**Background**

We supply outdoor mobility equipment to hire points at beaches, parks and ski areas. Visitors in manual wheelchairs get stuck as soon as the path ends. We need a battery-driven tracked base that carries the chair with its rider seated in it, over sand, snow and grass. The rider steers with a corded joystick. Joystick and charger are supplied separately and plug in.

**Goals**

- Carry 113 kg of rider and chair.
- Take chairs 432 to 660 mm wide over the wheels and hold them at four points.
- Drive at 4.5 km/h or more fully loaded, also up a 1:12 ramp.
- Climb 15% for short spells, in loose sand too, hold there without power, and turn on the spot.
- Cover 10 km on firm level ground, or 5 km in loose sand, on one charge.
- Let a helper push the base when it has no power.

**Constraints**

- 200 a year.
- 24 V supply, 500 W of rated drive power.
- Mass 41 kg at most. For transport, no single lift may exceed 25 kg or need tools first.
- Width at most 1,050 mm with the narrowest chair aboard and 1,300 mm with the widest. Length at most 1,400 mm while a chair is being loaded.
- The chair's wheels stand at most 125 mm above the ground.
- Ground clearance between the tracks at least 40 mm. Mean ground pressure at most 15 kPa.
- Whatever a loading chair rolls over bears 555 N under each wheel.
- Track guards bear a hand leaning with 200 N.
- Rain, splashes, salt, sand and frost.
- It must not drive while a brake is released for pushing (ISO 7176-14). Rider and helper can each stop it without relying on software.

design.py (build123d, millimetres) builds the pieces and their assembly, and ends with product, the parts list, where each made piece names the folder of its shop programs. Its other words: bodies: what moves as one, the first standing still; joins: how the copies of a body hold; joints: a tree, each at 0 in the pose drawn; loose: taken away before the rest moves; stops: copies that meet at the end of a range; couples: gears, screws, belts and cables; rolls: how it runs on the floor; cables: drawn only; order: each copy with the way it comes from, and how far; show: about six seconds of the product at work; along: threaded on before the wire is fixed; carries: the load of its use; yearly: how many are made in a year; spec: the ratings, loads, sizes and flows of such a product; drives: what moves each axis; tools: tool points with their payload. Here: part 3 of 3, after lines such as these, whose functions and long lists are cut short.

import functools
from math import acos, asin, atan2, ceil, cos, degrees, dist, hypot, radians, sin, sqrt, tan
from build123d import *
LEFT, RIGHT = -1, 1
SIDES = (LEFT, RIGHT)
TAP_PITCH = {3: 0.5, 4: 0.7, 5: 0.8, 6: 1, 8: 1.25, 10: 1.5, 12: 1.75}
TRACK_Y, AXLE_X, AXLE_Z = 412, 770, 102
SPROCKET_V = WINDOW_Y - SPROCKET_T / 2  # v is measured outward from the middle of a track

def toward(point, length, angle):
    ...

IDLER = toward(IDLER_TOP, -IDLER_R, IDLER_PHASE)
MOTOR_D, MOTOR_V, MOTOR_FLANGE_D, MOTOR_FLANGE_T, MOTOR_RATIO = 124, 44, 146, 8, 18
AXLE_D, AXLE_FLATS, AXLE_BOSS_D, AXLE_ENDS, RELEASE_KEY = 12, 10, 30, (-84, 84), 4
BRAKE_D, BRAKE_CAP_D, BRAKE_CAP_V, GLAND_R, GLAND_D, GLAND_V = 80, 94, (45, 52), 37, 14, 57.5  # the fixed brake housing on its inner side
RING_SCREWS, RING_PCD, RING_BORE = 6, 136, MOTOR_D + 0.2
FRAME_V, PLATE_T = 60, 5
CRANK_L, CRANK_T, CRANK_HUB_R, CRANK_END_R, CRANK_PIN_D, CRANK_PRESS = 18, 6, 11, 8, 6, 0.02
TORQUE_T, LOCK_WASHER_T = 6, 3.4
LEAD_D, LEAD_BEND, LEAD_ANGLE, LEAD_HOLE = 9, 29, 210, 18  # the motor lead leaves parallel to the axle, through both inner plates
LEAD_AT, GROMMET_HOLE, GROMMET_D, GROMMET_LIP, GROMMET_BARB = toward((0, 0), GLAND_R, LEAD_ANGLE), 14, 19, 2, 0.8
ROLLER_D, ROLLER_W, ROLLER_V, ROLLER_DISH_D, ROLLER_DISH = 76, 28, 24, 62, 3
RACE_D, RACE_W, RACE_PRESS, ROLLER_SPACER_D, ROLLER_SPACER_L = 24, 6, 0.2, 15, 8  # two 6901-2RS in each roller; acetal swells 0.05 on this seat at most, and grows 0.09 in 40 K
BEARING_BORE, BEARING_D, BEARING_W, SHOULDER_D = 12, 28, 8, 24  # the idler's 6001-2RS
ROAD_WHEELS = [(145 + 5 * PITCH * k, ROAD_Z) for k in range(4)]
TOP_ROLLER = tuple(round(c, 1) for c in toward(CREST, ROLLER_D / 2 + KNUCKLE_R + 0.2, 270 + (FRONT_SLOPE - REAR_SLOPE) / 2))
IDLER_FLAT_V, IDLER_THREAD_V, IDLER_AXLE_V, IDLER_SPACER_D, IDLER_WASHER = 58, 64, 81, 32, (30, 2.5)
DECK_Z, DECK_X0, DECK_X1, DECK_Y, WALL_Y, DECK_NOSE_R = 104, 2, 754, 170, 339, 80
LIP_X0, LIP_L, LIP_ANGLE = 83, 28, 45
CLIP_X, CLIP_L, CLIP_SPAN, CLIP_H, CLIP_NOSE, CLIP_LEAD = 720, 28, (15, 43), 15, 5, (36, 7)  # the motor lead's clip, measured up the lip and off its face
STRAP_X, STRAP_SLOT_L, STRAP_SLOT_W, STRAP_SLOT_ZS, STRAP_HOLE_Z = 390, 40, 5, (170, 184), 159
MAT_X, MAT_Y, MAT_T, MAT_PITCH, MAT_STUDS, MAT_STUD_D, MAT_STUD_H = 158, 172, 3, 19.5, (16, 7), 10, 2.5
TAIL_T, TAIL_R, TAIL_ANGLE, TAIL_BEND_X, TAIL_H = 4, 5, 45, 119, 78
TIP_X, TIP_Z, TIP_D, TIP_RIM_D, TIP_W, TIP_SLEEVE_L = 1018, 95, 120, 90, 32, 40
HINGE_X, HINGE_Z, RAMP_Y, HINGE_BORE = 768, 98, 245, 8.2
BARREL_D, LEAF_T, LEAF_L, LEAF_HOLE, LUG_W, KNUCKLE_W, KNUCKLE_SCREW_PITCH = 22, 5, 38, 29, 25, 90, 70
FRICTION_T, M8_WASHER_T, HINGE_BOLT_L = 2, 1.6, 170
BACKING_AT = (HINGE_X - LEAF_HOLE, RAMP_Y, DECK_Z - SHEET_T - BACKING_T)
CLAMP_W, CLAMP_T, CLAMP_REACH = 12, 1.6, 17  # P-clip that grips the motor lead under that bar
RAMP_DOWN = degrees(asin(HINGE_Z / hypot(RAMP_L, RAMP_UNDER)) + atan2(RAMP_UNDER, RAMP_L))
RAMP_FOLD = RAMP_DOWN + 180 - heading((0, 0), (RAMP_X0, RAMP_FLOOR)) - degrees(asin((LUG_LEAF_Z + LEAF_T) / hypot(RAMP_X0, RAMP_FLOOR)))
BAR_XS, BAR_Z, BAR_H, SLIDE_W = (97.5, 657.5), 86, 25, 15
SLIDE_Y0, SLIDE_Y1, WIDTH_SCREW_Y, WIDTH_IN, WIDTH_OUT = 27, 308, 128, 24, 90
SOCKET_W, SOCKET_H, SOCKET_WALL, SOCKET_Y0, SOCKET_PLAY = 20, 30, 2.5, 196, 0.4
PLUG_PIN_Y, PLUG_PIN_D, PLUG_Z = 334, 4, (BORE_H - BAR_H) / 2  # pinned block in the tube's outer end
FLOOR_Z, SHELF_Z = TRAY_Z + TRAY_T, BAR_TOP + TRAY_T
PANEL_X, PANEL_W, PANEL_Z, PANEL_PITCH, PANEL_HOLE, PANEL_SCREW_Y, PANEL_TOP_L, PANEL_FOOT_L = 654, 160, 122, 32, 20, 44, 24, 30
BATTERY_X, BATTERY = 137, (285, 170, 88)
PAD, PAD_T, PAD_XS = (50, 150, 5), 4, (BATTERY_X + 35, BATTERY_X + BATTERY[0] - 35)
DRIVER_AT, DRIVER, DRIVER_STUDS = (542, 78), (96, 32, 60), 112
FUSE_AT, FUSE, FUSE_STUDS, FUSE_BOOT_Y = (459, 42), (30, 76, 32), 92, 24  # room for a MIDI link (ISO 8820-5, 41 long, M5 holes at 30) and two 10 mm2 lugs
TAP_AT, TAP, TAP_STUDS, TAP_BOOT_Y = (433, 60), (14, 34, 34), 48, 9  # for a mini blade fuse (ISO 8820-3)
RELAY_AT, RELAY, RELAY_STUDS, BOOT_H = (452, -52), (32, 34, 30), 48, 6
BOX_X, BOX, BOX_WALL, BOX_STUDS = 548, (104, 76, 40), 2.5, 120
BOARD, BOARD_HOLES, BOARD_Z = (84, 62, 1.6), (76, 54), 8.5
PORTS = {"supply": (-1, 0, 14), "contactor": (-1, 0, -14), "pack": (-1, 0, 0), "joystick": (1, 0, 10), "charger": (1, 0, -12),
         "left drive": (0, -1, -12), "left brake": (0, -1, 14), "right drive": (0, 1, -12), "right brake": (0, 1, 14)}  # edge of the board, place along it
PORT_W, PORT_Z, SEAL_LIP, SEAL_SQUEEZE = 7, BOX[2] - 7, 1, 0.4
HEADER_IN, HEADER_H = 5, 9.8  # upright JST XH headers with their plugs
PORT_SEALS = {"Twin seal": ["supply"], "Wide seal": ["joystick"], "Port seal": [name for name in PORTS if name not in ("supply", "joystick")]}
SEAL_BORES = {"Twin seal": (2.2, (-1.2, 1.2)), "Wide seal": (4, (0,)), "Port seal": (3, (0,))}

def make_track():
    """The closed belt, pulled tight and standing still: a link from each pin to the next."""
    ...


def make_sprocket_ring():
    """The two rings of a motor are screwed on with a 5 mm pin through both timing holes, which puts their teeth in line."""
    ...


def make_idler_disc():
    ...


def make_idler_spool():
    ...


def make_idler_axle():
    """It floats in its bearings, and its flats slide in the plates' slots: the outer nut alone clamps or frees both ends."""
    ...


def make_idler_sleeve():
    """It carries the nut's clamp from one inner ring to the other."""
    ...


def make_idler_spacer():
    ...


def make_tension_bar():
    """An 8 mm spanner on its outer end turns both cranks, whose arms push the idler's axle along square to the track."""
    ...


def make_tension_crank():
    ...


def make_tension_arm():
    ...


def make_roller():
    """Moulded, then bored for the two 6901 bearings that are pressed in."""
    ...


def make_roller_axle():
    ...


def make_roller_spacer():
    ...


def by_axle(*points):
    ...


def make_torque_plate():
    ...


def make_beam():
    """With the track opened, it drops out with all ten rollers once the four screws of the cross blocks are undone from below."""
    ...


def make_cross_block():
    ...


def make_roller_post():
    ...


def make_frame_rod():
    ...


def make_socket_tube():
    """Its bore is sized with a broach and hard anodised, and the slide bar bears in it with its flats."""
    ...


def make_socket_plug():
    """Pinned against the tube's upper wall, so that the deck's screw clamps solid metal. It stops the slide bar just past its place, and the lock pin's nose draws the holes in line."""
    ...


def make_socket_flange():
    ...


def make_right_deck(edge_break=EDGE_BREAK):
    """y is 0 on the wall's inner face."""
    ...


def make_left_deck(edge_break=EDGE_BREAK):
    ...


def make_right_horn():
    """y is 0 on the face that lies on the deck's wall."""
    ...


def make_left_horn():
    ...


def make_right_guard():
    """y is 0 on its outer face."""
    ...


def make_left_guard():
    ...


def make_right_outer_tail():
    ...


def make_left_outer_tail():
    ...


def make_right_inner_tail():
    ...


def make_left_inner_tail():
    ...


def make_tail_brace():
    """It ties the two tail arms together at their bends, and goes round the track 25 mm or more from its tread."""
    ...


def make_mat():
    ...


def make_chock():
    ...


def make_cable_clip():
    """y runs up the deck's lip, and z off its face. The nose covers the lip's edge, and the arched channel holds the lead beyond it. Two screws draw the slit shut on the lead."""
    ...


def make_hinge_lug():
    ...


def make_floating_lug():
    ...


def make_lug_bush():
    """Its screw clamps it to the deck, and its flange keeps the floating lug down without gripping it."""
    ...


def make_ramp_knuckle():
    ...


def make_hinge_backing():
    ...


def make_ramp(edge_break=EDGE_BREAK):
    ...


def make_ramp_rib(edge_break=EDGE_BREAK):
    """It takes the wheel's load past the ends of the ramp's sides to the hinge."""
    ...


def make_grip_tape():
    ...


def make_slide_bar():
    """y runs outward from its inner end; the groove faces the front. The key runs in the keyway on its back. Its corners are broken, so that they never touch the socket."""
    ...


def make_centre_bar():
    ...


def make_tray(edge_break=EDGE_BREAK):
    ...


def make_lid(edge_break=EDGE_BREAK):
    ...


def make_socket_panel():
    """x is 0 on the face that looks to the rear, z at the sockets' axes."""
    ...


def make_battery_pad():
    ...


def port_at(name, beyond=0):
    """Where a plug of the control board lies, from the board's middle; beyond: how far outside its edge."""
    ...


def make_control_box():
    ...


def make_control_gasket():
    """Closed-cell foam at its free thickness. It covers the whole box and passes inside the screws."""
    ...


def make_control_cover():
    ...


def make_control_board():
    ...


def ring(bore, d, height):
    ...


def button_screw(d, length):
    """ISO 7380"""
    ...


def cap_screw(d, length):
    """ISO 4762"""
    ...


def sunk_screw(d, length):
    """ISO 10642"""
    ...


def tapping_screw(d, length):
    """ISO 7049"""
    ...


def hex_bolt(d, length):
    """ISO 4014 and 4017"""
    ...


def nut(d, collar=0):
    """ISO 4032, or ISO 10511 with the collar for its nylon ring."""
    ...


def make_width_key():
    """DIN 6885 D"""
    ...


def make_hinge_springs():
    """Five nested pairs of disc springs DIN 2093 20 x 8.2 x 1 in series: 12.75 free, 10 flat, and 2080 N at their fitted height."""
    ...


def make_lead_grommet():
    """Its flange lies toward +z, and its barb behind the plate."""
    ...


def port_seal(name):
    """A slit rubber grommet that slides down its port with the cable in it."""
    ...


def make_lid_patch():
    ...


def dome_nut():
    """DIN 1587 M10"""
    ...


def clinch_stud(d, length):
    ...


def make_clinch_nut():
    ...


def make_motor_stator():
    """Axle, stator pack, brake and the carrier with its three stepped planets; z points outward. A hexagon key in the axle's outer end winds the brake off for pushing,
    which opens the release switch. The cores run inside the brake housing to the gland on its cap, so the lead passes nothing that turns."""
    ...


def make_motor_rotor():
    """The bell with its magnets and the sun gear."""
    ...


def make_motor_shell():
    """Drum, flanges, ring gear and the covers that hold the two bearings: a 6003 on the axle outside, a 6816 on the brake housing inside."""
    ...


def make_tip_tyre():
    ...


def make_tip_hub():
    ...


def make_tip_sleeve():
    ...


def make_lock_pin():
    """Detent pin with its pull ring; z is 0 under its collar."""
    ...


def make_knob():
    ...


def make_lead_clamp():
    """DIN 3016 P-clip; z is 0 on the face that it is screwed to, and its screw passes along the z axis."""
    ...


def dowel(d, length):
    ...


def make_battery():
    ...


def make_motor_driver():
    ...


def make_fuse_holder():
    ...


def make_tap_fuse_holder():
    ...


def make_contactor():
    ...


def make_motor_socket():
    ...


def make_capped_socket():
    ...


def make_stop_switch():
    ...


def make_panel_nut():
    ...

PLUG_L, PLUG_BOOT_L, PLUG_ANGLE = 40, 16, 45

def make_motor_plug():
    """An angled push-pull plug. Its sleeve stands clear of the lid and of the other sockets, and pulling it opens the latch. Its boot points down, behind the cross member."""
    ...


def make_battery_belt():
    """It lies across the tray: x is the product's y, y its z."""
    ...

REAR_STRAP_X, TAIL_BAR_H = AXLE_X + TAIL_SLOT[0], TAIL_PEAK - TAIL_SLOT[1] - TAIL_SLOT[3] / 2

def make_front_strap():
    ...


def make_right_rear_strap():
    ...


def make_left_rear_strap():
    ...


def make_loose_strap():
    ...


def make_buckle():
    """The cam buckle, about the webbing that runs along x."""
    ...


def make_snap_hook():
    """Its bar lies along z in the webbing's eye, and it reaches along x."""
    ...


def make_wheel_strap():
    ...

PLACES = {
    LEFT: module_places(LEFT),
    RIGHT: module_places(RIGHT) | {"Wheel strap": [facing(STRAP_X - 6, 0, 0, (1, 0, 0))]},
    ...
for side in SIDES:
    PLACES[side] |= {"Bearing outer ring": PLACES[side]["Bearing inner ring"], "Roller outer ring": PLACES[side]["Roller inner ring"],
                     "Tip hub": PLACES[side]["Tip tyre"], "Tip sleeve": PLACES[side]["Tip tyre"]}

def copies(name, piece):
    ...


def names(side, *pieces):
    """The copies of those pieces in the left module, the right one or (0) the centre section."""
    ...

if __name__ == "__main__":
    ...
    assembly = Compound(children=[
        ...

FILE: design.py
        *copies("Torque plate", make_torque_plate()),  # Torque plate
        *copies("Beam", make_beam()),  # Beam
        *copies("Cross block", make_cross_block()),  # Cross block
        *copies("Roller post", make_roller_post()),  # Roller post
        *copies("Frame rod", make_frame_rod()),  # Frame rod
        *copies("Roller axle", make_roller_axle()),  # Roller axle
        *copies("Roller spacer", make_roller_spacer()),  # Roller spacer
        *copies("Roller", make_roller()),  # Roller
        *copies("Idler spool", make_idler_spool()),  # Idler spool
        *copies("Idler disc", make_idler_disc()),  # Idler disc

        *copies("Idler axle", make_idler_axle()),  # Idler axle
        *copies("Idler spacer", make_idler_spacer()),  # Idler spacer
        *copies("Idler sleeve", make_idler_sleeve()),  # Idler sleeve
        *copies("Tension bar", make_tension_bar()),  # Tension bar
        *copies("Tension crank", make_tension_crank()),  # Tension crank
        *copies("Tension arm", make_tension_arm()),  # Tension arm
        *copies("Sprocket ring", make_sprocket_ring()),  # Sprocket ring
        *copies("Socket tube", make_socket_tube()),  # Socket tube
        *copies("Socket flange", make_socket_flange()),  # Socket flange
        *copies("Socket plug", make_socket_plug()),  # Socket plug
        *copies("Left guard", make_left_guard()),  # Left guard
        *copies("Right guard", make_right_guard()),  # Right guard
        *copies("Left outer tail", make_left_outer_tail()),  # Left outer tail
        *copies("Right outer tail", make_right_outer_tail()),  # Right outer tail
        *copies("Left inner tail", make_left_inner_tail()),  # Left inner tail
        *copies("Right inner tail", make_right_inner_tail()),  # Right inner tail
        *copies("Tail brace", make_tail_brace()),  # Tail brace
        *copies("Left deck", make_left_deck()),  # Left deck
        *copies("Right deck", make_right_deck()),  # Right deck
        *copies("Left horn", make_left_horn()),  # Left horn
        *copies("Right horn", make_right_horn()),  # Right horn
        *copies("Mat", make_mat()),  # Mat
        *copies("Chock", make_chock()),  # Chock
        *copies("Cable clip", make_cable_clip()),  # Cable clip
        *copies("Hinge lug", make_hinge_lug()),  # Hinge lug
        *copies("Floating lug", make_floating_lug()),  # Floating lug
        *copies("Lug bush", make_lug_bush()),  # Lug bush
        *copies("Hinge backing", make_hinge_backing()),  # Hinge backing
        *copies("Ramp", make_ramp()),  # Ramp
        *copies("Ramp rib", make_ramp_rib()),  # Ramp rib
        *copies("Ramp knuckle", make_ramp_knuckle()),  # Ramp knuckle
        *copies("Grip tape", make_grip_tape()),  # Grip tape
        *copies("Slide bar", make_slide_bar()),  # Slide bar
        *copies("Centre bar", make_centre_bar()),  # Centre bar
        *copies("Tray", make_tray()),  # Tray
        *copies("Lid", make_lid()),  # Lid
        *copies("Socket panel", make_socket_panel()),  # Socket panel
        *copies("Battery pad", make_battery_pad()),  # Battery pad
        *copies("Control box", make_control_box()),  # Control box
        *copies("Control cover", make_control_cover()),  # Control cover
        *copies("Control gasket", make_control_gasket()),  # Control gasket
        *copies("Control board", make_control_board()),  # Control board
        *copies("Track", make_track()),  # Track
        *copies("Motor stator", make_motor_stator()),  # Motor stator
        *copies("Motor rotor", make_motor_rotor()),  # Motor rotor
        *copies("Motor shell", make_motor_shell()),  # Motor shell
        *copies("Tip tyre", make_tip_tyre()),  # Tip tyre
        *copies("Tip hub", make_tip_hub()),  # Tip hub
        *copies("Tip sleeve", make_tip_sleeve()),  # Tip sleeve
        *copies("Lock pin", make_lock_pin()),  # Lock pin
        *copies("Knob", make_knob()),  # Knob
        *copies("Lead grommet", make_lead_grommet()),  # Lead grommet
        *copies("Port seal", port_seal("Port seal")),  # Port seal
        *copies("Wide seal", port_seal("Wide seal")),  # Wide seal
        *copies("Twin seal", port_seal("Twin seal")),  # Twin seal
        *copies("Lid patch", make_lid_patch()),  # Lid patch
        *copies("Battery", make_battery()),  # Battery
        *copies("Battery belt", make_battery_belt()),  # Battery belt
        *copies("Motor driver", make_motor_driver()),  # Motor driver
        *copies("Fuse holder", make_fuse_holder()),  # Fuse holder
        *copies("Tap fuse holder", make_tap_fuse_holder()),  # Tap fuse holder
        *copies("Contactor", make_contactor()),  # Contactor
        *copies("Motor socket", make_motor_socket()),  # Motor socket
        *copies("Motor plug", make_motor_plug()),  # Motor plug
        *copies("Stop switch", make_stop_switch()),  # Stop switch
        *copies("Panel nut", make_panel_nut()),  # Panel nut
        *copies("Clinch nut", make_clinch_nut()),  # Clinch nut
        *copies("Front strap", make_front_strap()),  # Front strap
        *copies("Buckle", make_buckle()),  # Buckle
        *copies("Snap hook", make_snap_hook()),  # Snap hook
        *copies("Left rear strap", make_left_rear_strap()),  # Left rear strap
        *copies("Right rear strap", make_right_rear_strap()),  # Right rear strap
        *copies("Wheel strap", make_wheel_strap()),  # Wheel strap
        *copies("Loose strap", make_loose_strap()),  # Loose strap
        *copies("Charge socket", make_capped_socket()),  # Charge socket
        *copies("Joystick socket", make_capped_socket()),  # Joystick socket
        *copies("Bearing inner ring", ring(BEARING_BORE, 17.1, BEARING_W)),  # Bearing inner ring
        *copies("Bearing outer ring", ring(17.7, BEARING_D, BEARING_W)),  # Bearing outer ring
        *copies("Roller inner ring", ring(BEARING_BORE, 15.8, RACE_W)),  # Roller inner ring
        *copies("Roller outer ring", ring(16.4, RACE_D, RACE_W)),  # Roller outer ring
        *copies("Torque screw", button_screw(6, 12)),  # Torque screw
        *copies("Beam screw", cap_screw(6, 16)),  # Beam screw
        *copies("Frame screw", button_screw(6, 16)),  # Frame screw
        *copies("Roller washer", ring(5.3, 15, 1.2)),  # Roller washer
        *copies("Roller screw", button_screw(5, 12)),  # Roller screw
        *copies("Disc screw", button_screw(5, 20)),  # Disc screw
        *copies("Ring screw", button_screw(5, 20)),  # Ring screw
        *copies("Idler washer", ring(10.5, *IDLER_WASHER)),  # Idler washer
        *copies("Idler nut", nut(10, 3)),  # Idler nut
        *copies("Crank pin", dowel(CRANK_PIN_D, 10)),  # Crank pin
        *copies("Plug pin", dowel(PLUG_PIN_D, SOCKET_W)),  # Plug pin
        *copies("Brace screw", button_screw(6, 10)),  # Brace screw
        *copies("Lead clamp", make_lead_clamp()),  # Lead clamp
        *copies("Clamp screw", button_screw(5, 10)),  # Clamp screw
        *copies("Axle washer", ring(13, 25.4, LOCK_WASHER_T)),  # Axle washer
        *copies("Axle nut", nut(12)),  # Axle nut
        *copies("Socket screw", button_screw(5, 18)),  # Socket screw
        *copies("Socket nut", nut(5, 1.5)),  # Socket nut
        *copies("Tail screw", button_screw(6, 16)),  # Tail screw
        *copies("Guard screw", hex_bolt(6, 18)),  # Guard screw
        *copies("Tip washer", ring(10.5, 20, 2)),  # Tip washer
        *copies("Tip bolt", hex_bolt(10, 60)),  # Tip bolt
        *copies("Tip nut", dome_nut()),  # Tip nut
        *copies("Horn stud", clinch_stud(6, 16)),  # Horn stud
        *copies("Horn nut", nut(6, 1.8)),  # Horn nut
        *copies("Deck screw", button_screw(6, 16)),  # Deck screw
        *copies("Chock screw", sunk_screw(4, 20)),  # Chock screw
        *copies("Chock nut", nut(4, 1.8)),  # Chock nut
        *copies("Lug screw", button_screw(6, 18)),  # Lug screw
        *copies("Bush screw", button_screw(6, 20)),  # Bush screw
        *copies("Friction washer", ring(8.4, BARREL_D, FRICTION_T)),  # Friction washer
        *copies("Hinge bolt", hex_bolt(8, HINGE_BOLT_L)),  # Hinge bolt
        *copies("Hinge washer", ring(8.4, 16, M8_WASHER_T)),  # Hinge washer
        *copies("Hinge springs", make_hinge_springs()),  # Hinge springs
        *copies("Hinge nut", nut(8, 2.4)),  # Hinge nut
        *copies("Ramp stud", clinch_stud(5, 18)),  # Ramp stud
        *copies("Ramp nut", nut(5, 1.5)),  # Ramp nut
        *copies("Rib stud", clinch_stud(4, 12)),  # Rib stud
        *copies("Rib nut", nut(4, 1.8)),  # Rib nut
        *copies("Width screw", cap_screw(8, 25)),  # Width screw
        *copies("Width key", make_width_key()),  # Width key
        *copies("Key screw", cap_screw(3, 10)),  # Key screw
        *copies("Tray screw", button_screw(6, 16)),  # Tray screw
        *copies("Tray stud", clinch_stud(4, 12)),  # Tray stud
        *copies("Tray nut", nut(4, 1.8)),  # Tray nut
        *copies("Board screw", tapping_screw(2.9, 8)),  # Board screw
        *copies("Cover screw", tapping_screw(2.9, 9.5)),  # Cover screw
        *copies("Clip screw", tapping_screw(3.5, 16)),  # Clip screw
    ])


BLUE, BLACK, BRIGHT, STEEL = "#1a4cc0 paint", "#1c1c1e plastic", "aluminium", "stainless steel"
SHEET, BAR, STAINLESS = "aluminium 5052-H32", "aluminium 6061-T6", "stainless steel 304"
TOUGH, FLAKE = "alloy steel 42CrMo4", "zinc steel"  # bought hardened and tempered, and coated with zinc flake
MADE = {
    "Side plate": (BAR, BLUE), "Torque plate": (TOUGH, FLAKE),
    "Beam": (BAR, "#3c3d40 paint"), "Cross block": (BAR, "#26272b paint"), "Roller post": (BAR, "#26272b paint"), "Frame rod": (BAR, BRIGHT), "Tail brace": (SHEET, BRIGHT),
    "Roller": ("acetal (POM)", "#3a3b3e plastic"), "Roller axle": (BAR, BRIGHT), "Roller spacer": (BAR, BRIGHT),
    "Idler spool": (BAR, BRIGHT), "Idler disc": ("PA6", "#252527 plastic"), "Idler axle": ("stainless steel 303", STEEL), "Idler spacer": (BAR, "#66676a paint"),
    "Idler sleeve": (BAR, BRIGHT), "Tension crank": (BAR, BRIGHT), "Tension arm": (BAR, BRIGHT),
    "Tension bar": ("stainless steel 303", STEEL), "Sprocket ring": ("PA6", "#252527 plastic"), "Socket tube": (BAR, BRIGHT), "Socket flange": (BAR, BRIGHT), "Socket plug": (BAR, BRIGHT),
    **{f"{hand} {name}": (BAR if name == "horn" else SHEET, BLUE) for name in ("deck", "horn", "guard", "outer tail", "inner tail") for hand in ("Left", "Right")},
    "Mat": ("rubber EPDM", "#45474c rubber"), "Chock": ("HDPE", "#6b6a64 plastic"), "Hinge lug": (BAR, BRIGHT), "Floating lug": (BAR, BRIGHT), "Hinge backing": (BAR, BRIGHT), "Ramp knuckle": (BAR, BRIGHT),
    "Ramp": (SHEET, BLUE), "Ramp rib": (SHEET, "#10142c paint"), "Slide bar": (TOUGH, FLAKE), "Centre bar": (BAR, BRIGHT),
    "Lug bush": ("stainless steel 303", STEEL), "Cable clip": ("PA12", "#b9b9b4 plastic"),
    "Grip tape": ("rubber EPDM", "#7a7166 rubber"),  # gritted anti-slip tape
    "Tray": (SHEET, "#122c7a paint"), "Lid": (SHEET, BLUE), "Socket panel": (SHEET, "#55565a paint"), "Battery pad": ("rubber EPDM", "black rubber"),
    "Control box": ("PA12", BLACK), "Control gasket": ("foam", "black foam"), "Control cover": (SHEET, BRIGHT), "Control board": ("FR4", "green"),
}
# All are A2 stainless, and each machine screw that has no nylon-insert nut has a locking patch (DIN 267-28)
# Ring and disc screws are seated with 700 N only, which is 15 MPa on the nylon: their shanks carry the drive.
STANDARD = {
    "ISO7380 M6x12": ["Torque screw"], "ISO7380 M6x16": ["Frame screw", "Tail screw", "Deck screw", "Tray screw"], "ISO7380 M6x18": ["Lug screw"], "ISO7380 M6x20": ["Bush screw"],
    "ISO7380 M6x10": ["Brace screw"], "ISO7380 M5x10": ["Clamp screw"], "ISO2338 6x10": ["Crank pin"], "STUD M5x18": ["Ramp stud"], "BEARING 6901": ["Roller inner ring", "Roller outer ring"],
    "ISO7380 M5x12": ["Roller screw"], "ISO7380 M5x20": ["Disc screw", "Ring screw"], "ISO7380 M5x18": ["Socket screw"], "ISO4762 M8x25": ["Width screw"], "ISO4762 M6x16": ["Beam screw"], "ISO4762 M3x10": ["Key screw"],
    "ISO10642 M4x20": ["Chock screw"], "ISO4017 M6x18": ["Guard screw"], "ISO4017 M10x60": ["Tip bolt"], "TAPPING 2.9x8": ["Board screw"], "TAPPING 2.9x9.5": ["Cover screw"], "TAPPING 3.5x16": ["Clip screw"],
    "ISO10511 M4": ["Chock nut", "Tray nut", "Rib nut"], "ISO7040 M5": ["Socket nut", "Ramp nut"], "ISO7040 M6": ["Horn nut"], "ISO7040 M8": ["Hinge nut"], "ISO7040 M10": ["Idler nut"],
    "ISO4032 M12": ["Axle nut"], "DIN1587 M10": ["Tip nut"], "ISO7089 M10": ["Tip washer"], "ISO7089 M8": ["Hinge washer"],
    "STUD M4x12": ["Tray stud", "Rib stud"], "STUD M6x16": ["Horn stud"], "CLINCH M6": ["Clinch nut"], "BEARING 6001": ["Bearing inner ring", "Bearing outer ring"],
}


def thread(male, d, start, end, pitch=None):
    return {"male": male, "d": d, "pitch": pitch or TAP_PITCH[d], "from": list(start), "to": list(end)}


def unit(name, finish, grams, material=None, threads=()):
    return {"bought": name, "finish": finish, "grams": grams, **({"material": material} if material else {}), **({"threads": list(threads)} if threads else {})}


MOTOR = "brushless hub motor 24 V 250 W with 18:1 planetary gearbox, Hall sensors, winding thermistor and 24 V spring brake of 36 N m with manual release and release switch"
TIP_WHEEL, TIE_DOWN, WEBBING = "anti-tip wheel 120 x 32 with ball bearings", "tie-down strap 25 mm with cam buckle and snap hook", "#2c2c2e fabric"
BUSH = thread(True, 20, (0, 0, 0), (0, 0, -10), 1)
RING_HOLES = [toward((0, 0), RING_PCD / 2, k * 360 / RING_SCREWS) for k in range(RING_SCREWS)]
UNITS = {
    "Track": unit("modular plastic belt chain, 30 mm pitch, 108 wide, 65 links with guide lugs on stainless pins", "#28282a plastic", 2800, "PA6"),
    "Motor stator": unit(MOTOR, STEEL, 1700, "steel", [thread(True, 12, (0, 0, s * (FRAME_V - TORQUE_T)), (0, 0, s * AXLE_ENDS[1])) for s in SIDES]),
    "Motor rotor": unit(MOTOR, STEEL, 600, "steel"),
    "Motor shell": unit(MOTOR, BRIGHT, 1000, "aluminium", [thread(False, 5, (*p, s * SPROCKET_V), (*p, s * (SPROCKET_V - MOTOR_FLANGE_T))) for p in RING_HOLES for s in SIDES]),
    "Tip tyre": unit(TIP_WHEEL, "#3a3937 rubber", 170, "rubber"), "Tip hub": unit(TIP_WHEEL, BLACK, 130, "PP"), "Tip sleeve": unit(TIP_WHEEL, STEEL, 40, "steel"),
    "Roller washer": unit("washer DIN 9021 M5, stainless", STEEL, 1.5, STAINLESS), "Idler washer": unit("washer DIN 9021 M10, stainless", STEEL, 12, STAINLESS),
    "Plug pin": unit("spring pin ISO 8752 4 x 20, stainless", STEEL, 1.3, "stainless spring steel 301"),
    "Lead clamp": unit("rubber-lined P-clip DIN 3016 9 x 12, stainless", STEEL, 6, STAINLESS),
    "Friction washer": unit("waterproof resin-bonded friction lining washer 8.4 x 22 x 2", "#8c8880 plastic", 1.3, "phenolic friction lining"),
    "Axle washer": unit("wedge-locking washer pair 13 x 25.4 x 3.4, stainless", STEEL, 9, STAINLESS),
    "Hinge bolt": unit("hexagon bolt ISO 4014 M8 x 170, stainless", STEEL, 70, STAINLESS, [thread(True, 8, (0, 0, 28 - HINGE_BOLT_L), (0, 0, -HINGE_BOLT_L))]),
    "Hinge springs": unit("ten disc springs DIN 2093 20 x 8.2 x 1 in five nested pairs, stainless", STEEL, 20, "stainless spring steel 301"),
    "Width key": unit("parallel key DIN 6885 D 10 x 8 x 32, stainless", STEEL, 19, STAINLESS),
    "Lead grommet": unit("push-in grommet 9 x 14 for a 5 mm panel", "black rubber", 2, "rubber EPDM"),
    **{name: unit(f"slit slot grommet 7 mm for {len(places)} cable of {d} mm", "black rubber", 0.5, "rubber EPDM") for name, (d, places) in SEAL_BORES.items()},
    "Lid patch": unit("self-adhesive hook-and-loop pair 25 x 100", WEBBING, 4, "fabric"),
    "Lock pin": unit("detent pin 6 x 33 with pull ring, stainless", STEEL, 17, STAINLESS),
    "Knob": unit("star knob 25 with M6 x 10 stud", BLACK, 9, "PA6", [thread(True, 6, (0, 0, 0), (0, 0, -10))]),
    "Battery": unit("cased IP65 lithium-ion battery pack 24 V 33.5 Ah of high-drain cells with protection board for 80 A continuous, fused charge lead and thermistor", "#0d1226 plastic", 4200),
    "Battery belt": unit("hook-and-loop cinch strap 25 x 600", WEBBING, 20, "fabric"),
    "Motor driver": unit("sealed brushless motor driver 24 V 25 A, current limit set to 30 A", "#15161c paint", 260),
    "Fuse holder": unit("sealed IP67 MIDI fuse holder with M5 studs, cover, cable boots and 70 A fuse", BLACK, 85),
    "Tap fuse holder": unit("sealed IP67 mini blade fuse holder with cover, cable boots and 3 A fuse", BLACK, 15),
    "Contactor": unit("sealed IP67 contactor 80 A with terminal cover, cable boots, 24 V 2 W coil and precharge resistor", BLACK, 85),
    "Motor socket": unit("keyed push-pull panel socket M20, 3 x 30 A + 9 signal, IP67", BLACK, 20, None, [BUSH]),
    "Motor plug": unit("rewireable keyed angled push-pull plug, 3 x 30 A + 9 signal, IP67", BLACK, 30),
    "Charge socket": unit("charger socket M20, 3 pins 10 A, with cap", BLACK, 20, None, [BUSH]),
    "Joystick socket": unit("joystick socket M20, 8 pins, with cap", BLACK, 20, None, [BUSH]),
    "Stop switch": unit("latching stop switch M20, 24 V 5 A, IP67", "#c0281e plastic", 25, None, [BUSH]),
    "Panel nut": unit("panel nut M20 x 1", STEEL, 6, "brass", [thread(False, 20, (0, 0, 0), (0, 0, 4), 1)]),
    "Front strap": unit(TIE_DOWN, WEBBING, 30, "fabric"), "Left rear strap": unit(TIE_DOWN, WEBBING, 30, "fabric"), "Right rear strap": unit(TIE_DOWN, WEBBING, 30, "fabric"),
    "Buckle": unit(TIE_DOWN, "#77787a paint", 50, "zinc"), "Snap hook": unit(TIE_DOWN, STEEL, 42, STAINLESS),
    "Wheel strap": unit("padded wheel strap 25 mm", WEBBING, 45, "fabric"), "Loose strap": unit("wheel strap 25 mm", WEBBING, 30, "fabric"),
}
HANDS = {LEFT: "left", RIGHT: "right"}
PAYLOAD_KG = 113
TURNING = {"sprocket": ["Motor shell", "Sprocket ring", "Ring screw"], "rotor": ["Motor rotor"], "idler": ["Idler spool", "Idler disc", "Disc screw", "Bearing outer ring"],
           "anti-tip wheel": ["Tip tyre", "Tip hub"], "ramp": ["Ramp", "Ramp rib", "Rib stud", "Rib nut", "Ramp knuckle", "Ramp stud", "Ramp nut", "Grip tape"]}
ROLLERS = [(point, end) for point in [*ROAD_WHEELS, TOP_ROLLER] for end in SIDES]


def one(side, piece, k=0):
    return names(side, piece)[k]


def in_roller(side, piece, k):
    """The two copies on that roller's end of the axle, the one nearer the beam first."""
    return names(side, piece)[k::len(ROLLERS)]


def module_bodies(s):
    bodies = {body: names(s, *pieces) for body, pieces in TURNING.items()} | {f"roller {k + 1}": [one(s, "Roller", k), *in_roller(s, "Roller outer ring", k)] for k in range(len(ROLLERS))}
    moving = {copy for body in bodies.values() for copy in body}
    return {f"{HANDS[s]} {body}": members for body, members in ({"module": [c for c in names(s, *PLACES[s]) if c not in moving]} | bodies).items()}


def module_joints(s):
    hand = HANDS[s]

    def hinge(name, body, point, y=TRACK_Y, **more):
        return {"name": f"{hand} {name}", "type": "hinge", "on": f"{hand} module", "moves": f"{hand} {body}", "at": [point[0], s * y, point[1]], "axis": [0, -1, 0], **more}

    return [
        {"name": f"{hand} width", "type": "slide", "on": "centre", "moves": f"{hand} module", "at": [BAR_XS[0], s * WIDTH_SCREW_Y, BAR_Z], "axis": [0, s, 0], "range": [-WIDTH_IN, WIDTH_OUT],
         "holds_by": [one(0, "Width screw", s + 1), one(s, "Slide bar")]},
        hinge("drive", "sprocket", (AXLE_X, AXLE_Z)), hinge("rotor", "rotor", (AXLE_X, AXLE_Z)), hinge("idler", "idler", IDLER),
        hinge("anti-tip wheel", "anti-tip wheel", (TIP_X, TIP_Z), TRACK_Y + TAIL_T + TIP_SLEEVE_L / 2),
        hinge("ramp", "ramp", (HINGE_X, HINGE_Z), RAMP_Y, range=[0, round(RAMP_FOLD, 1)], holds_by=[one(s, "Friction washer", 1), one(s, "Ramp knuckle")]),  # 8 N m of friction, and 4 after 1 mm of wear, against 2 of weight
        *(hinge(f"roller {k + 1}", f"roller {k + 1}", point, TRACK_Y + end * (ROLLER_V + ROLLER_W / 2)) for k, (point, end) in enumerate(ROLLERS)),
    ]


def module_joins(s):
    hand = HANDS[s].title()
    pairs = {
        "press": [*zip(names(s, "Roller outer ring"), 2 * names(s, "Roller")), *zip(names(s, "Crank pin"), names(s, "Tension crank")),
                  *zip(2 * names(s, "Plug pin"), names(s, "Socket tube", "Socket plug")),
                  *((copy, one(s, host)) for piece, host in (("Bearing outer ring", "Idler spool"), ("Horn stud", f"{hand} deck"), ("Rib stud", "Ramp"), ("Ramp stud", "Ramp"), ("Clinch nut", "Tail brace"))
                    for copy in names(s, piece))],
        "weld": zip(names(s, "Socket tube"), names(s, "Socket flange")),  # TIG fillet all round
        "glue": [(one(s, "Mat"), one(s, f"{hand} deck")), (one(s, "Grip tape"), one(s, "Ramp"))],
        "snap": [*zip(names(s, "Lock pin"), names(s, "Socket tube")), (one(s, "Lead grommet"), one(s, "Side plate"))],
        "tie": [(one(s, "Front strap"), one(s, f"{hand} horn")), (one(s, f"{hand} rear strap"), one(s, f"{hand} inner tail"))],
    }
    return [[a, b, how] for how, both in pairs.items() for a, b in both]


def module_couples(s):
    """The motor turns the sprocket rings, they pull the track, and the track turns the idler and the rollers. The rollers only roll on it"""
    hand, rings, discs, rollers = HANDS[s], names(s, "Sprocket ring"), names(s, "Idler disc"), names(s, "Roller")

    def by_track(follows, drive, *between):
        return {"follows": f"{hand} {follows}", "drive": f"{hand} {drive}", "between": list(between), "belt": one(s, "Track")}

    return [
        {"follows": f"{hand} rotor", "drive": f"{hand} drive", "ratio": -MOTOR_RATIO, "between": [one(s, "Motor rotor"), one(s, "Motor shell")], "unit": True},
        by_track("idler", "drive", discs[0], rings[0]),
        *(by_track(f"roller {k + 1}", "drive", roller, rings[k % 2]) for k, roller in enumerate(rollers[:-2])),
        *(by_track(f"roller {k + 1}", "idler", roller, discs[k % 2]) for k, roller in list(enumerate(rollers))[-2:]),
    ]


def put(pieces, way=None, travel=60, **more):
    return {"put": list(pieces), **({"from": list(way), "travel": travel} if way else {}), **more}


def group(name, *steps):
    return {"group": name, "steps": list(steps)}


ABOVE, BELOW, FRONT, REAR = (0, 0, 1), (0, 0, -1), (-1, 0, 0), (1, 0, 0)


def module_steps(s):
    hand, title, out, inward = HANDS[s], HANDS[s].title(), (0, s, 0), (0, -s, 0)
    slope = radians(RAMP_DOWN)
    over, beneath = (sin(slope), 0, cos(slope)), (-sin(slope), 0, -cos(slope))
    off_lip = (0, s * sin(radians(LIP_ANGLE)), cos(radians(LIP_ANGLE)))
    bearings = list(zip(names(s, "Bearing inner ring"), names(s, "Bearing outer ring")))

    def all_of(*pieces):
        return names(s, *pieces)

    def from_both_sides(members, travel=60):
        return [put(members[0::2], inward, travel), put(members[1::2], out, travel)]

    def roller(k, outside, inside):
        first, second = zip(in_roller(s, "Roller inner ring", k), in_roller(s, "Roller outer ring", k))
        return group(f"{hand} roller {k + 1}", put([one(s, "Roller", k)]), put(first, inside, 15), put(in_roller(s, "Roller spacer", k)[1:], outside, 25), put(second, outside, 15))

    straps = [step for k, strap in enumerate(all_of("Front strap", f"{title} rear strap"))
              for step in (put([strap], in_place="threaded"), put([one(s, "Buckle", k), one(s, "Snap hook", k)], along=strap))]
    return [
        *(roller(k, (0, s * end, 0), (0, -s * end, 0)) for k, (_, end) in enumerate(ROLLERS)),
        *(group(f"{hand} crank {k + 1}", put([one(s, "Tension crank", k)]), put([one(s, "Crank pin", k)], way, 15)) for k, way in enumerate((inward, out))),
        group(f"{hand} tensioner", put(all_of("Tension bar")), *from_both_sides([f"@{hand} crank 1", f"@{hand} crank 2"], 40)),
        group(f"{hand} brace", put(all_of("Tail brace")), put(all_of("Clinch nut")[0::2], out, 15), put(all_of("Clinch nut")[1::2], inward, 15)),
        group(f"{hand} idler", put(all_of("Idler spool")), put(bearings[0], inward, 20), put(all_of("Idler sleeve"), out, 80), put(bearings[1], out, 20), put(all_of("Idler axle"), out, 140),
              *from_both_sides(all_of("Idler disc")), *from_both_sides(all_of("Disc screw")), *from_both_sides(all_of("Idler spacer")), put([one(s, "Tension arm")], inward, 40)),
        group(f"{hand} drive", put(all_of("Motor stator", "Motor rotor", "Motor shell")), *from_both_sides(all_of("Sprocket ring"), 70), *from_both_sides(all_of("Ring screw"))),
        *(group(f"{hand} socket {k + 1}", put([one(s, "Socket tube", k)]), put([one(s, "Socket flange", k)], out, 20), put([one(s, "Socket plug", k)], out, 80),
                put([one(s, "Plug pin", k)], FRONT, 25)) for k in range(2)),
        group(f"{hand} inner plate", put([one(s, "Side plate")]), put(all_of("Lead grommet"), inward, 12), put([f"@{hand} socket 1", f"@{hand} socket 2"], inward, 20), put(all_of("Socket screw"), inward, 30), put(all_of("Socket nut"), out, 20),
              put([one(s, "Torque plate")], out, 20), put(all_of("Torque screw"), inward, 20)),
        group(f"{hand} deck", put(all_of(f"{title} deck")), put(all_of("Horn stud"), out, 20), put(all_of(f"{title} horn"), inward, 230), put(all_of("Horn nut"), inward, 230),
              put(all_of("Mat", "Chock"), ABOVE, 110), put(all_of("Chock screw"), ABOVE, 110), put(all_of("Chock nut"), BELOW, 20),
              put(all_of("Cable clip"), off_lip, 30), put(all_of("Clip screw"), [-c for c in off_lip], 30)),
        group(f"{hand} ramp", put(all_of("Ramp")), put(all_of("Rib stud", "Ramp stud"), over, 40), put(all_of("Ramp rib"), beneath, 30), put(all_of("Rib nut"), beneath, 40),
              put(all_of("Grip tape"), over, 40), put(all_of("Ramp knuckle"), beneath, 50), put(all_of("Ramp nut"), beneath, 40),
              *from_both_sides(all_of("Friction washer"), 30), *from_both_sides(all_of("Floating lug", "Hinge lug"), 30),
              put(all_of("Hinge bolt"), out, 180), put(all_of("Hinge springs"), inward, 40), put(all_of("Hinge washer"), inward, 20), put(all_of("Hinge nut"), inward, 20)),
        group(f"{hand} module", put(all_of("Beam")), put(all_of("Cross block", "Roller post"), ABOVE, 20), put(all_of("Beam screw"), BELOW, 80), put(all_of("Roller axle"), out, 100),
              *from_both_sides(all_of("Roller spacer")[:len(ROLLERS)]), *from_both_sides([f"@{hand} roller {k + 1}" for k in range(len(ROLLERS))]), *from_both_sides(all_of("Roller washer")), *from_both_sides(all_of("Roller screw")),
              put([f"@{hand} inner plate"], inward, 30), put(all_of("Frame rod"), out, 130), put(all_of("Frame screw")[0::2], inward, 180),
              put([f"@{hand} drive", f"@{hand} idler"], out, 160), put([f"@{hand} tensioner"], out, 140), put([one(s, "Tension arm", 1)], out, 40),
              put([one(s, "Torque plate", 1)], out, 40), put([one(s, "Side plate", 1)], out, 40), put(all_of("Frame screw")[1::2], out, 40),
              put(all_of("Track"), in_place="wound"), *from_both_sides(all_of("Idler washer"), 30), *from_both_sides(all_of("Idler nut"), 30),
              put(all_of(f"{title} guard"), out, 90), put(all_of("Guard screw"), out, 40),
              put(all_of(f"{title} inner tail"), inward, 90), put([f"@{hand} brace"], ABOVE, 140), put(all_of(f"{title} outer tail"), out, 90),
              *from_both_sides(all_of("Tail screw"), 40), *from_both_sides(all_of("Brace screw"), 40),
              *from_both_sides(all_of("Axle washer"), 30), *from_both_sides(all_of("Axle nut"), 30),
              put(all_of("Tip sleeve", "Tip hub", "Tip tyre"), out, 80), put(all_of("Tip washer"), out, 40), put(all_of("Tip bolt"), out, 90), put(all_of("Tip nut"), inward, 30),
              put([f"@{hand} deck"], path=[[0, -8 * s, 0], [0, 0, 160]]), put(all_of("Deck screw"), ABOVE, 160),
              put([f"@{hand} ramp"], ABOVE, 250), put(all_of("Hinge backing"), BELOW, 100), put(all_of("Lug bush"), ABOVE, 150), put(all_of("Lug screw", "Bush screw"), ABOVE, 150),
              put(all_of("Lead clamp"), BELOW, 100), put(all_of("Clamp screw"), BELOW, 100),
              *straps, *(put([strap], in_place="threaded") for strap in all_of("Wheel strap"))),
    ]


def centre(*pieces):
    return names(0, *pieces)


CENTRE_STEPS = [
    group("control unit", put(centre("Control box")), put(centre("Control board"), ABOVE, 30), put(centre("Board screw"), ABOVE, 30), put(centre(*PORT_SEALS), ABOVE, 30),
          put(centre("Control gasket"), ABOVE, 20), put(centre("Control cover"), ABOVE, 30), put(centre("Cover screw"), ABOVE, 20)),
    group("panel", put(centre("Socket panel")), put(centre("Clinch nut"), BELOW, 50), put(centre("Motor socket", "Charge socket", "Stop switch", "Joystick socket"), REAR), put(centre("Panel nut"), FRONT, 40)),
    group("lid", put(centre("Lid")), put(centre("Lid patch"), BELOW, 50)),
    *(group(f"cross member {k + 1}", put([one(0, "Centre bar", k)]), put(centre("Width key")[k::2], FRONT, 15), put(centre("Key screw")[k::2], FRONT, 20),
            put([one(s, "Slide bar", k) for s in SIDES], FRONT, 20), put(centre("Width screw")[k::2], FRONT, 35)) for k in range(2)),
    put(centre("Tray")), put(centre("Tray stud"), BELOW, 20), put(["@cross member 1", "@cross member 2"], BELOW), put(centre("Tray screw")[:4], ABOVE, 30), put(centre("Battery pad"), ABOVE),
    put([*centre("Motor driver", "Fuse holder", "Tap fuse holder", "Contactor"), "@control unit"], ABOVE, 70), put(centre("Tray nut"), ABOVE, 70),
    put(["@panel"], ABOVE, 30), put(centre("Tray screw")[4:], ABOVE),
]


def route(*points, body="centre"):
    return [[body, list(at), list(way)] for at, way in points]


def cable(d, finish, *points):
    return {"d": d, "finish": finish, "through": route(*points)}


def port(name, shift=0):
    """The top of the board's upright plug, and both ends of the seal through which its cable leaves the box."""
    ex, ey, _ = PORTS[name]
    outside = (BOX[abs(ey)] - BOARD[abs(ey)]) / 2
    stops = ((-HEADER_IN, BOARD_Z + BOARD[2] + HEADER_H, ABOVE), (outside - BOX_WALL - SEAL_LIP, PORT_Z, (ex, ey, 0)), (outside + SEAL_LIP, PORT_Z, (ex, ey, 0)))
    return [((BOX_X + x + shift * abs(ey), y + shift * abs(ex), FLOOR_Z + z), way) for beyond, z, way in stops for x, y in [port_at(name, beyond)]]


def behind_panel(k, dy=0, dz=0):
    return (PANEL_X - 20, k * PANEL_PITCH + dy, PANEL_Z + dz), REAR


def pack(y):
    return (BATTERY_X + BATTERY[0] + 8, y, FLOOR_Z + PAD_T + 66), REAR


def driver_inlet(s, dy, z):
    return (DRIVER_AT[0] - DRIVER[0] / 2, s * (DRIVER_AT[1] + dy), z), REAR


def bent(radius, *corners):
    """Points and headings along a cable that runs by those corners and goes round each with that radius."""
    corners = [Vector(corner) for corner in corners]
    ways = [(b - a).normalized() for a, b in zip(corners, corners[1:])]
    points = [(corners[0], ways[0])]
    for corner, before, after in zip(corners[1:], ways, ways[1:]):
        turn, aside = radians(before.get_angle(after)), (after - before * after.dot(before)).normalized()
        start, steps = corner - before * radius * tan(turn / 2), ceil(2 * turn)
        arc = [(start + (before * sin(a) + aside * (1 - cos(a))) * radius, before * cos(a) + aside * sin(a)) for a in (turn * k / steps for k in range(steps + 1))]
        points += arc[1:] if (start - points[-1][0]).length < radius / 20 else arc
    return [*points, (corners[-1], ways[-1])]


def motor_lead(s):
    """Three phases of 2.5 mm2, five Hall wires, the thermistor, the brake pair and the release switch. The P-clip takes any pull off the motor, and the clip on the lip holds the lead fast.
    Between clip and plug 232 mm hang in a loop behind the cross member, above the tray's floor, and follow the whole range of the width."""
    (x0, z0), x1, z1 = by_axle(LEAD_AT)[0], BACKING_AT[0] - CLAMP_REACH, BACKING_AT[2] - CLAMP_T - LEAD_D / 2
    dip, (lead_y, lead_z) = asin(CLIP_L / 2 / LEAD_BEND), CLIP_LEAD
    clip = PLACES[RIGHT]["Cable clip"][0] * Pos(0, lead_y, lead_z + LEAD_BEND * (1 / cos(dip) - 1))
    behind, before = ((clip * Pos(reach * cos(dip), 0, -abs(reach) * sin(dip))).position for reach in (-37, 40))
    low, outlet = ((x, 2 * PANEL_PITCH, z) for x, z in (toward((PANEL_X + PLUG_L, PANEL_Z), reach, -PLUG_ANGLE) for reach in (77, PLUG_BOOT_L)))
    points = bent(LEAD_BEND, (x0, TRACK_Y - GLAND_V, z0), (x0, 325, z0), (x1, 275, z1), (x1, 205, z1), (751, 135, 67), behind, clip.position,
                  before, (698, 106, 96), (730, 128, 54), (754, 92, 52), low, outlet)
    points = [((at.X, s * at.Y, at.Z), (way.X, s * way.Y, way.Z)) for at, way in points]
    lowest = min(range(len(points)), key=lambda k: points[k][0][2])
    return {"d": LEAD_D, "finish": "black rubber", "through": route(*points[:lowest], body=f"{HANDS[s]} module") + route(*points[lowest:])}

def boot(at, size, x, y, z=None):
    """The mouth of a unit's cable boot, or the point at that height over it."""
    return at[0] + x, at[1] + y, z or FLOOR_Z + size[2] + BOOT_H


RED, DARK = "red rubber", "black rubber"
FUSE_IN, FUSE_TAP, FUSE_OUT = (functools.partial(boot, FUSE_AT, FUSE, 0, y) for y in (-FUSE_BOOT_Y, 0, FUSE_BOOT_Y))
TAP_IN, TAP_OUT = (functools.partial(boot, TAP_AT, TAP, 0, s * TAP_BOOT_Y) for s in SIDES)
RELAY_IN, RELAY_OUT, RELAY_COIL = (functools.partial(boot, RELAY_AT, RELAY, x, y) for x, y in ((8, 9), (8, -9), (-8, 9)))
CABLES = [
    cable(6, RED, pack(24), (FUSE_IN(), BELOW)),
    cable(6, RED, *bent(20, FUSE_OUT(), FUSE_OUT(136), RELAY_IN(136), RELAY_IN())),
    cable(4.5, RED, (RELAY_OUT(), ABOVE), driver_inlet(LEFT, 6, 103)),
    cable(4.5, RED, *bent(14, RELAY_OUT(), RELAY_OUT(116), (476, -40, 116), (476, DRIVER_AT[1] - 6, 100), driver_inlet(RIGHT, -6, 100)[0])),
    cable(4.5, DARK, *bent(14, pack(-24)[0], (446, -24, 118), (446, -70, 118), (474, -70, 103), driver_inlet(LEFT, -8, 103)[0])),
    cable(4.5, DARK, *bent(14, pack(12)[0], (449, 12, 118), (444, 42, 132), (444, DRIVER_AT[1] + 8, 124), (474, DRIVER_AT[1] + 8, 100), driver_inlet(RIGHT, 8, 100)[0])),
    cable(2.2, RED, *bent(8, FUSE_TAP(), FUSE_TAP(100), TAP_IN(100), TAP_IN())),
    cable(2.2, RED, (TAP_OUT(), ABOVE), ((450, 56, 108), REAR), ((490, 50, 122), REAR), ((590, 10, 126), REAR), behind_panel(0, 3, 3)),
    cable(2.2, RED, *port("supply", 1.2), ((484, 15, 92), ABOVE), ((510, 12, 108), REAR), ((595, 0, 116), REAR), behind_panel(0, -3, -3)),
    cable(2.2, DARK, *port("supply", -1.2), ((478, 10, 97), (-0.3, 0, 1)), ((452, 4, 118), FRONT), (pack(4)[0], FRONT)),
    cable(3, DARK, *port("pack"), ((477, -2, 97), (-0.3, 0, 1)), ((450, -4, 118), FRONT), (pack(-4)[0], FRONT)),
    cable(3, DARK, *port("contactor"), ((474, -16, 89), (-1, -0.2, 0.6)), ((454, -28, 98), (-0.7, -0.7, 0)), (RELAY_COIL(), BELOW)),
    cable(5, DARK, pack(-13), ((500, -18, 130), REAR), behind_panel(-1, 0, 3)),
    cable(4, DARK, *port("joystick"), ((614, 11, 94), ABOVE), ((618, 22, 112), (0.4, 0.7, 0.7)), behind_panel(1)),
    cable(3, DARK, *port("charger"), ((613, -13, 93), ABOVE), ((617, -23, 110), (0.4, -0.7, 0.7)), behind_panel(-1, 0, -3)),
    *(cable(3, DARK, *port(f"{hand} drive"), ((BOX_X - 12, s * (DRIVER_AT[1] - DRIVER[1] / 2), FLOOR_Z + PORT_Z), (0, s, 0))) for s, hand in HANDS.items()),
    *(cable(3, DARK, *port(f"{hand} brake"), ((BOX_X + 15, s * 50, 92), ABOVE), ((595, s * 50, 118), REAR), behind_panel(2 * s, -5 * s, 3)) for s, hand in HANDS.items()),
    *(cable(LEAD_D, DARK, ((DRIVER_AT[0] + DRIVER[0] / 2, s * (DRIVER_AT[1] - 9), 103), REAR), behind_panel(2 * s, 2 * s, -2)) for s in SIDES),
    *(motor_lead(s) for s in SIDES),
]

product = {
    "name": "Tracked wheelchair carrier",
    "yearly": 200,
    "pieces": {
        **{name: {"folder": name.lower().replace(" ", "_"), "material": material, "finish": finish} for name, (material, finish) in MADE.items()},
        **{name: {"bought": size, "finish": STEEL} for size, pieces in STANDARD.items() for name in pieces},
        **UNITS,
    },
    "bodies": {"centre": centre(*(piece for piece in PLACES[0] if piece != "Loose strap")), **module_bodies(LEFT), **module_bodies(RIGHT), "loose strap": centre("Loose strap")},
    "joins": [
        *module_joins(LEFT), *module_joins(RIGHT),
        *([stud, "Tray-1", "press"] for stud in names(0, "Tray stud")),
        *([clinch, "Socket panel-1", "press"] for clinch in names(0, "Clinch nut")),
        *([pad, "Tray-1", "glue"] for pad in centre("Battery pad")),
        *([patch, "Lid-1", "glue"] for patch in centre("Lid patch")),  # their other halves stick to the battery and hold the lid's front down
        *([plug, socket, "snap"] for plug, socket in zip(centre("Motor plug"), centre("Motor socket"))),
        ["Battery belt-1", "Battery-1", "tie"], ["Battery belt-1", "Tray-1", "tie"], ["Wheel strap-1", "Right deck-1", "tie"],
    ],
    "joints": [*module_joints(LEFT), *module_joints(RIGHT),
               {"name": "strap", "type": "slide", "on": "left ramp", "moves": "loose strap", "at": [REAR_STRAP_X, -RAMP_Y, HINGE_Z], "axis": [1, 0, 0], "range": [0, 800], "loose": True}],
    "stops": [stop for s, hand in HANDS.items() for stop in (
        {"joint": f"{hand} width", "at": WIDTH_OUT, "between": [one(s, "Slide bar"), one(0, "Width screw", s + 1)]},
        {"joint": f"{hand} width", "at": -WIDTH_IN, "between": [one(s, "Slide bar"), one(0, "Width screw", s + 1)]},
        {"joint": f"{hand} ramp", "at": round(RAMP_FOLD, 1), "between": [one(s, "Ramp"), one(s, "Hinge lug")]})],
    "couples": [*module_couples(LEFT), *module_couples(RIGHT)],
    # The motor gives 1 N m at 2700 rpm; through 18:1 at 89% that is 16 N m at 5.1 km/h, and lightly loaded it runs up to 6.4 km/h. 1.1 N m for each ampere: 14.5 A rated, 30 A at the peak.
    "drives": [{"joint": f"{hand} drive", "by": [one(s, "Motor stator"), one(s, "Motor rotor")], "rated": 16, "peak": 33, "speed": 1125, "brake": True} for s, hand in HANDS.items()],
    "show": [  # the width is set unladen, with the four width screws slack
        {"move": {"left width": 60, "right width": 60}, "seconds": 1},
        {"move": {"left ramp": 100, "right ramp": 100}, "seconds": 1},
        {"move": {"roll": 600}, "seconds": 2},
        {"move": {"roll": 0}, "seconds": 1.5},
        {"move": {"left ramp": 0, "right ramp": 0, "left width": 0, "right width": 0}, "seconds": 1},
    ],
    "rolls": {"along": [-1, 0, 0], "wheels": [[f"{hand} drive", one(s, "Sprocket ring")] for s, hand in HANDS.items()]},  # it runs on the tracks that the rings drive
    # Supply: the pack gives 24 V (21 to 29.4 V) and 80 A without a time limit, through the 70 A fuse and the 80 A contactor to the two drivers (10 mm2, then 6 mm2).
    # Control: 24 V, 1 A from the main fuse through the 3 A tap fuse, the panel's stop switch and then the rider's stop switch on the joystick to the board,
    # whose step-down converter makes 5 V, 60 mA for its processor and the joystick.
    # Each motor and its three Hall sensors: its own driver, panel socket, plug and motor lead. Each brake (24 V, 0.3 A), its release switch and the winding's thermistor: a board plug, the same socket and lead.
    # Contactor coil (24 V, 0.1 A) and the joystick's freewheel lamp: board outputs. Joystick, the pack's thermistor and the charger's inhibit pin: board inputs, each on its own cable.
    # Either stop switch, or a pulled or cut joystick lead, takes the supply from the board and all its coils without the processor: the contactor drops and both brakes close.
    # A release switch is closed only while its brake is armed. With either one open, or a motor unplugged, the board holds both drivers off without the processor, and the lamp lights.
    "cables": CABLES,
    "order": [*module_steps(LEFT), *module_steps(RIGHT), *CENTRE_STEPS,
              *(put([f"@{hand} module"], (0, s, 0), 200) for s, hand in HANDS.items()), put(names(LEFT, "Lock pin") + names(RIGHT, "Lock pin"), ABOVE, 50),
              put(centre("Motor plug"), REAR, 20), put(centre("Battery"), ABOVE, 110), put(centre("Battery belt"), in_place="threaded"), put(["@lid"], ABOVE), put(centre("Knob"), ABOVE, 20),
              put(centre("Loose strap"), ABOVE, 150)],
    "carries": [{"on": ["Mat-1", "Mat-2"], "newtons": 1110}],
    "tools": [{"on": one(s, "Mat"), "at": [STRAP_X, s * RAMP_Y, DECK_Z + MAT_T + MAT_STUD_H], "payload_kg": PAYLOAD_KG / 2} for s in SIDES],  # the chair stands with one wheel on each mat
    "spec": {"grams": 41000, "volts": 24, "watts": 500,
             "loads": [{"on": ramp, "newtons": 555, "way": [0, 0, -1]} for ramp in ("Ramp-1", "Ramp-2")]},
}
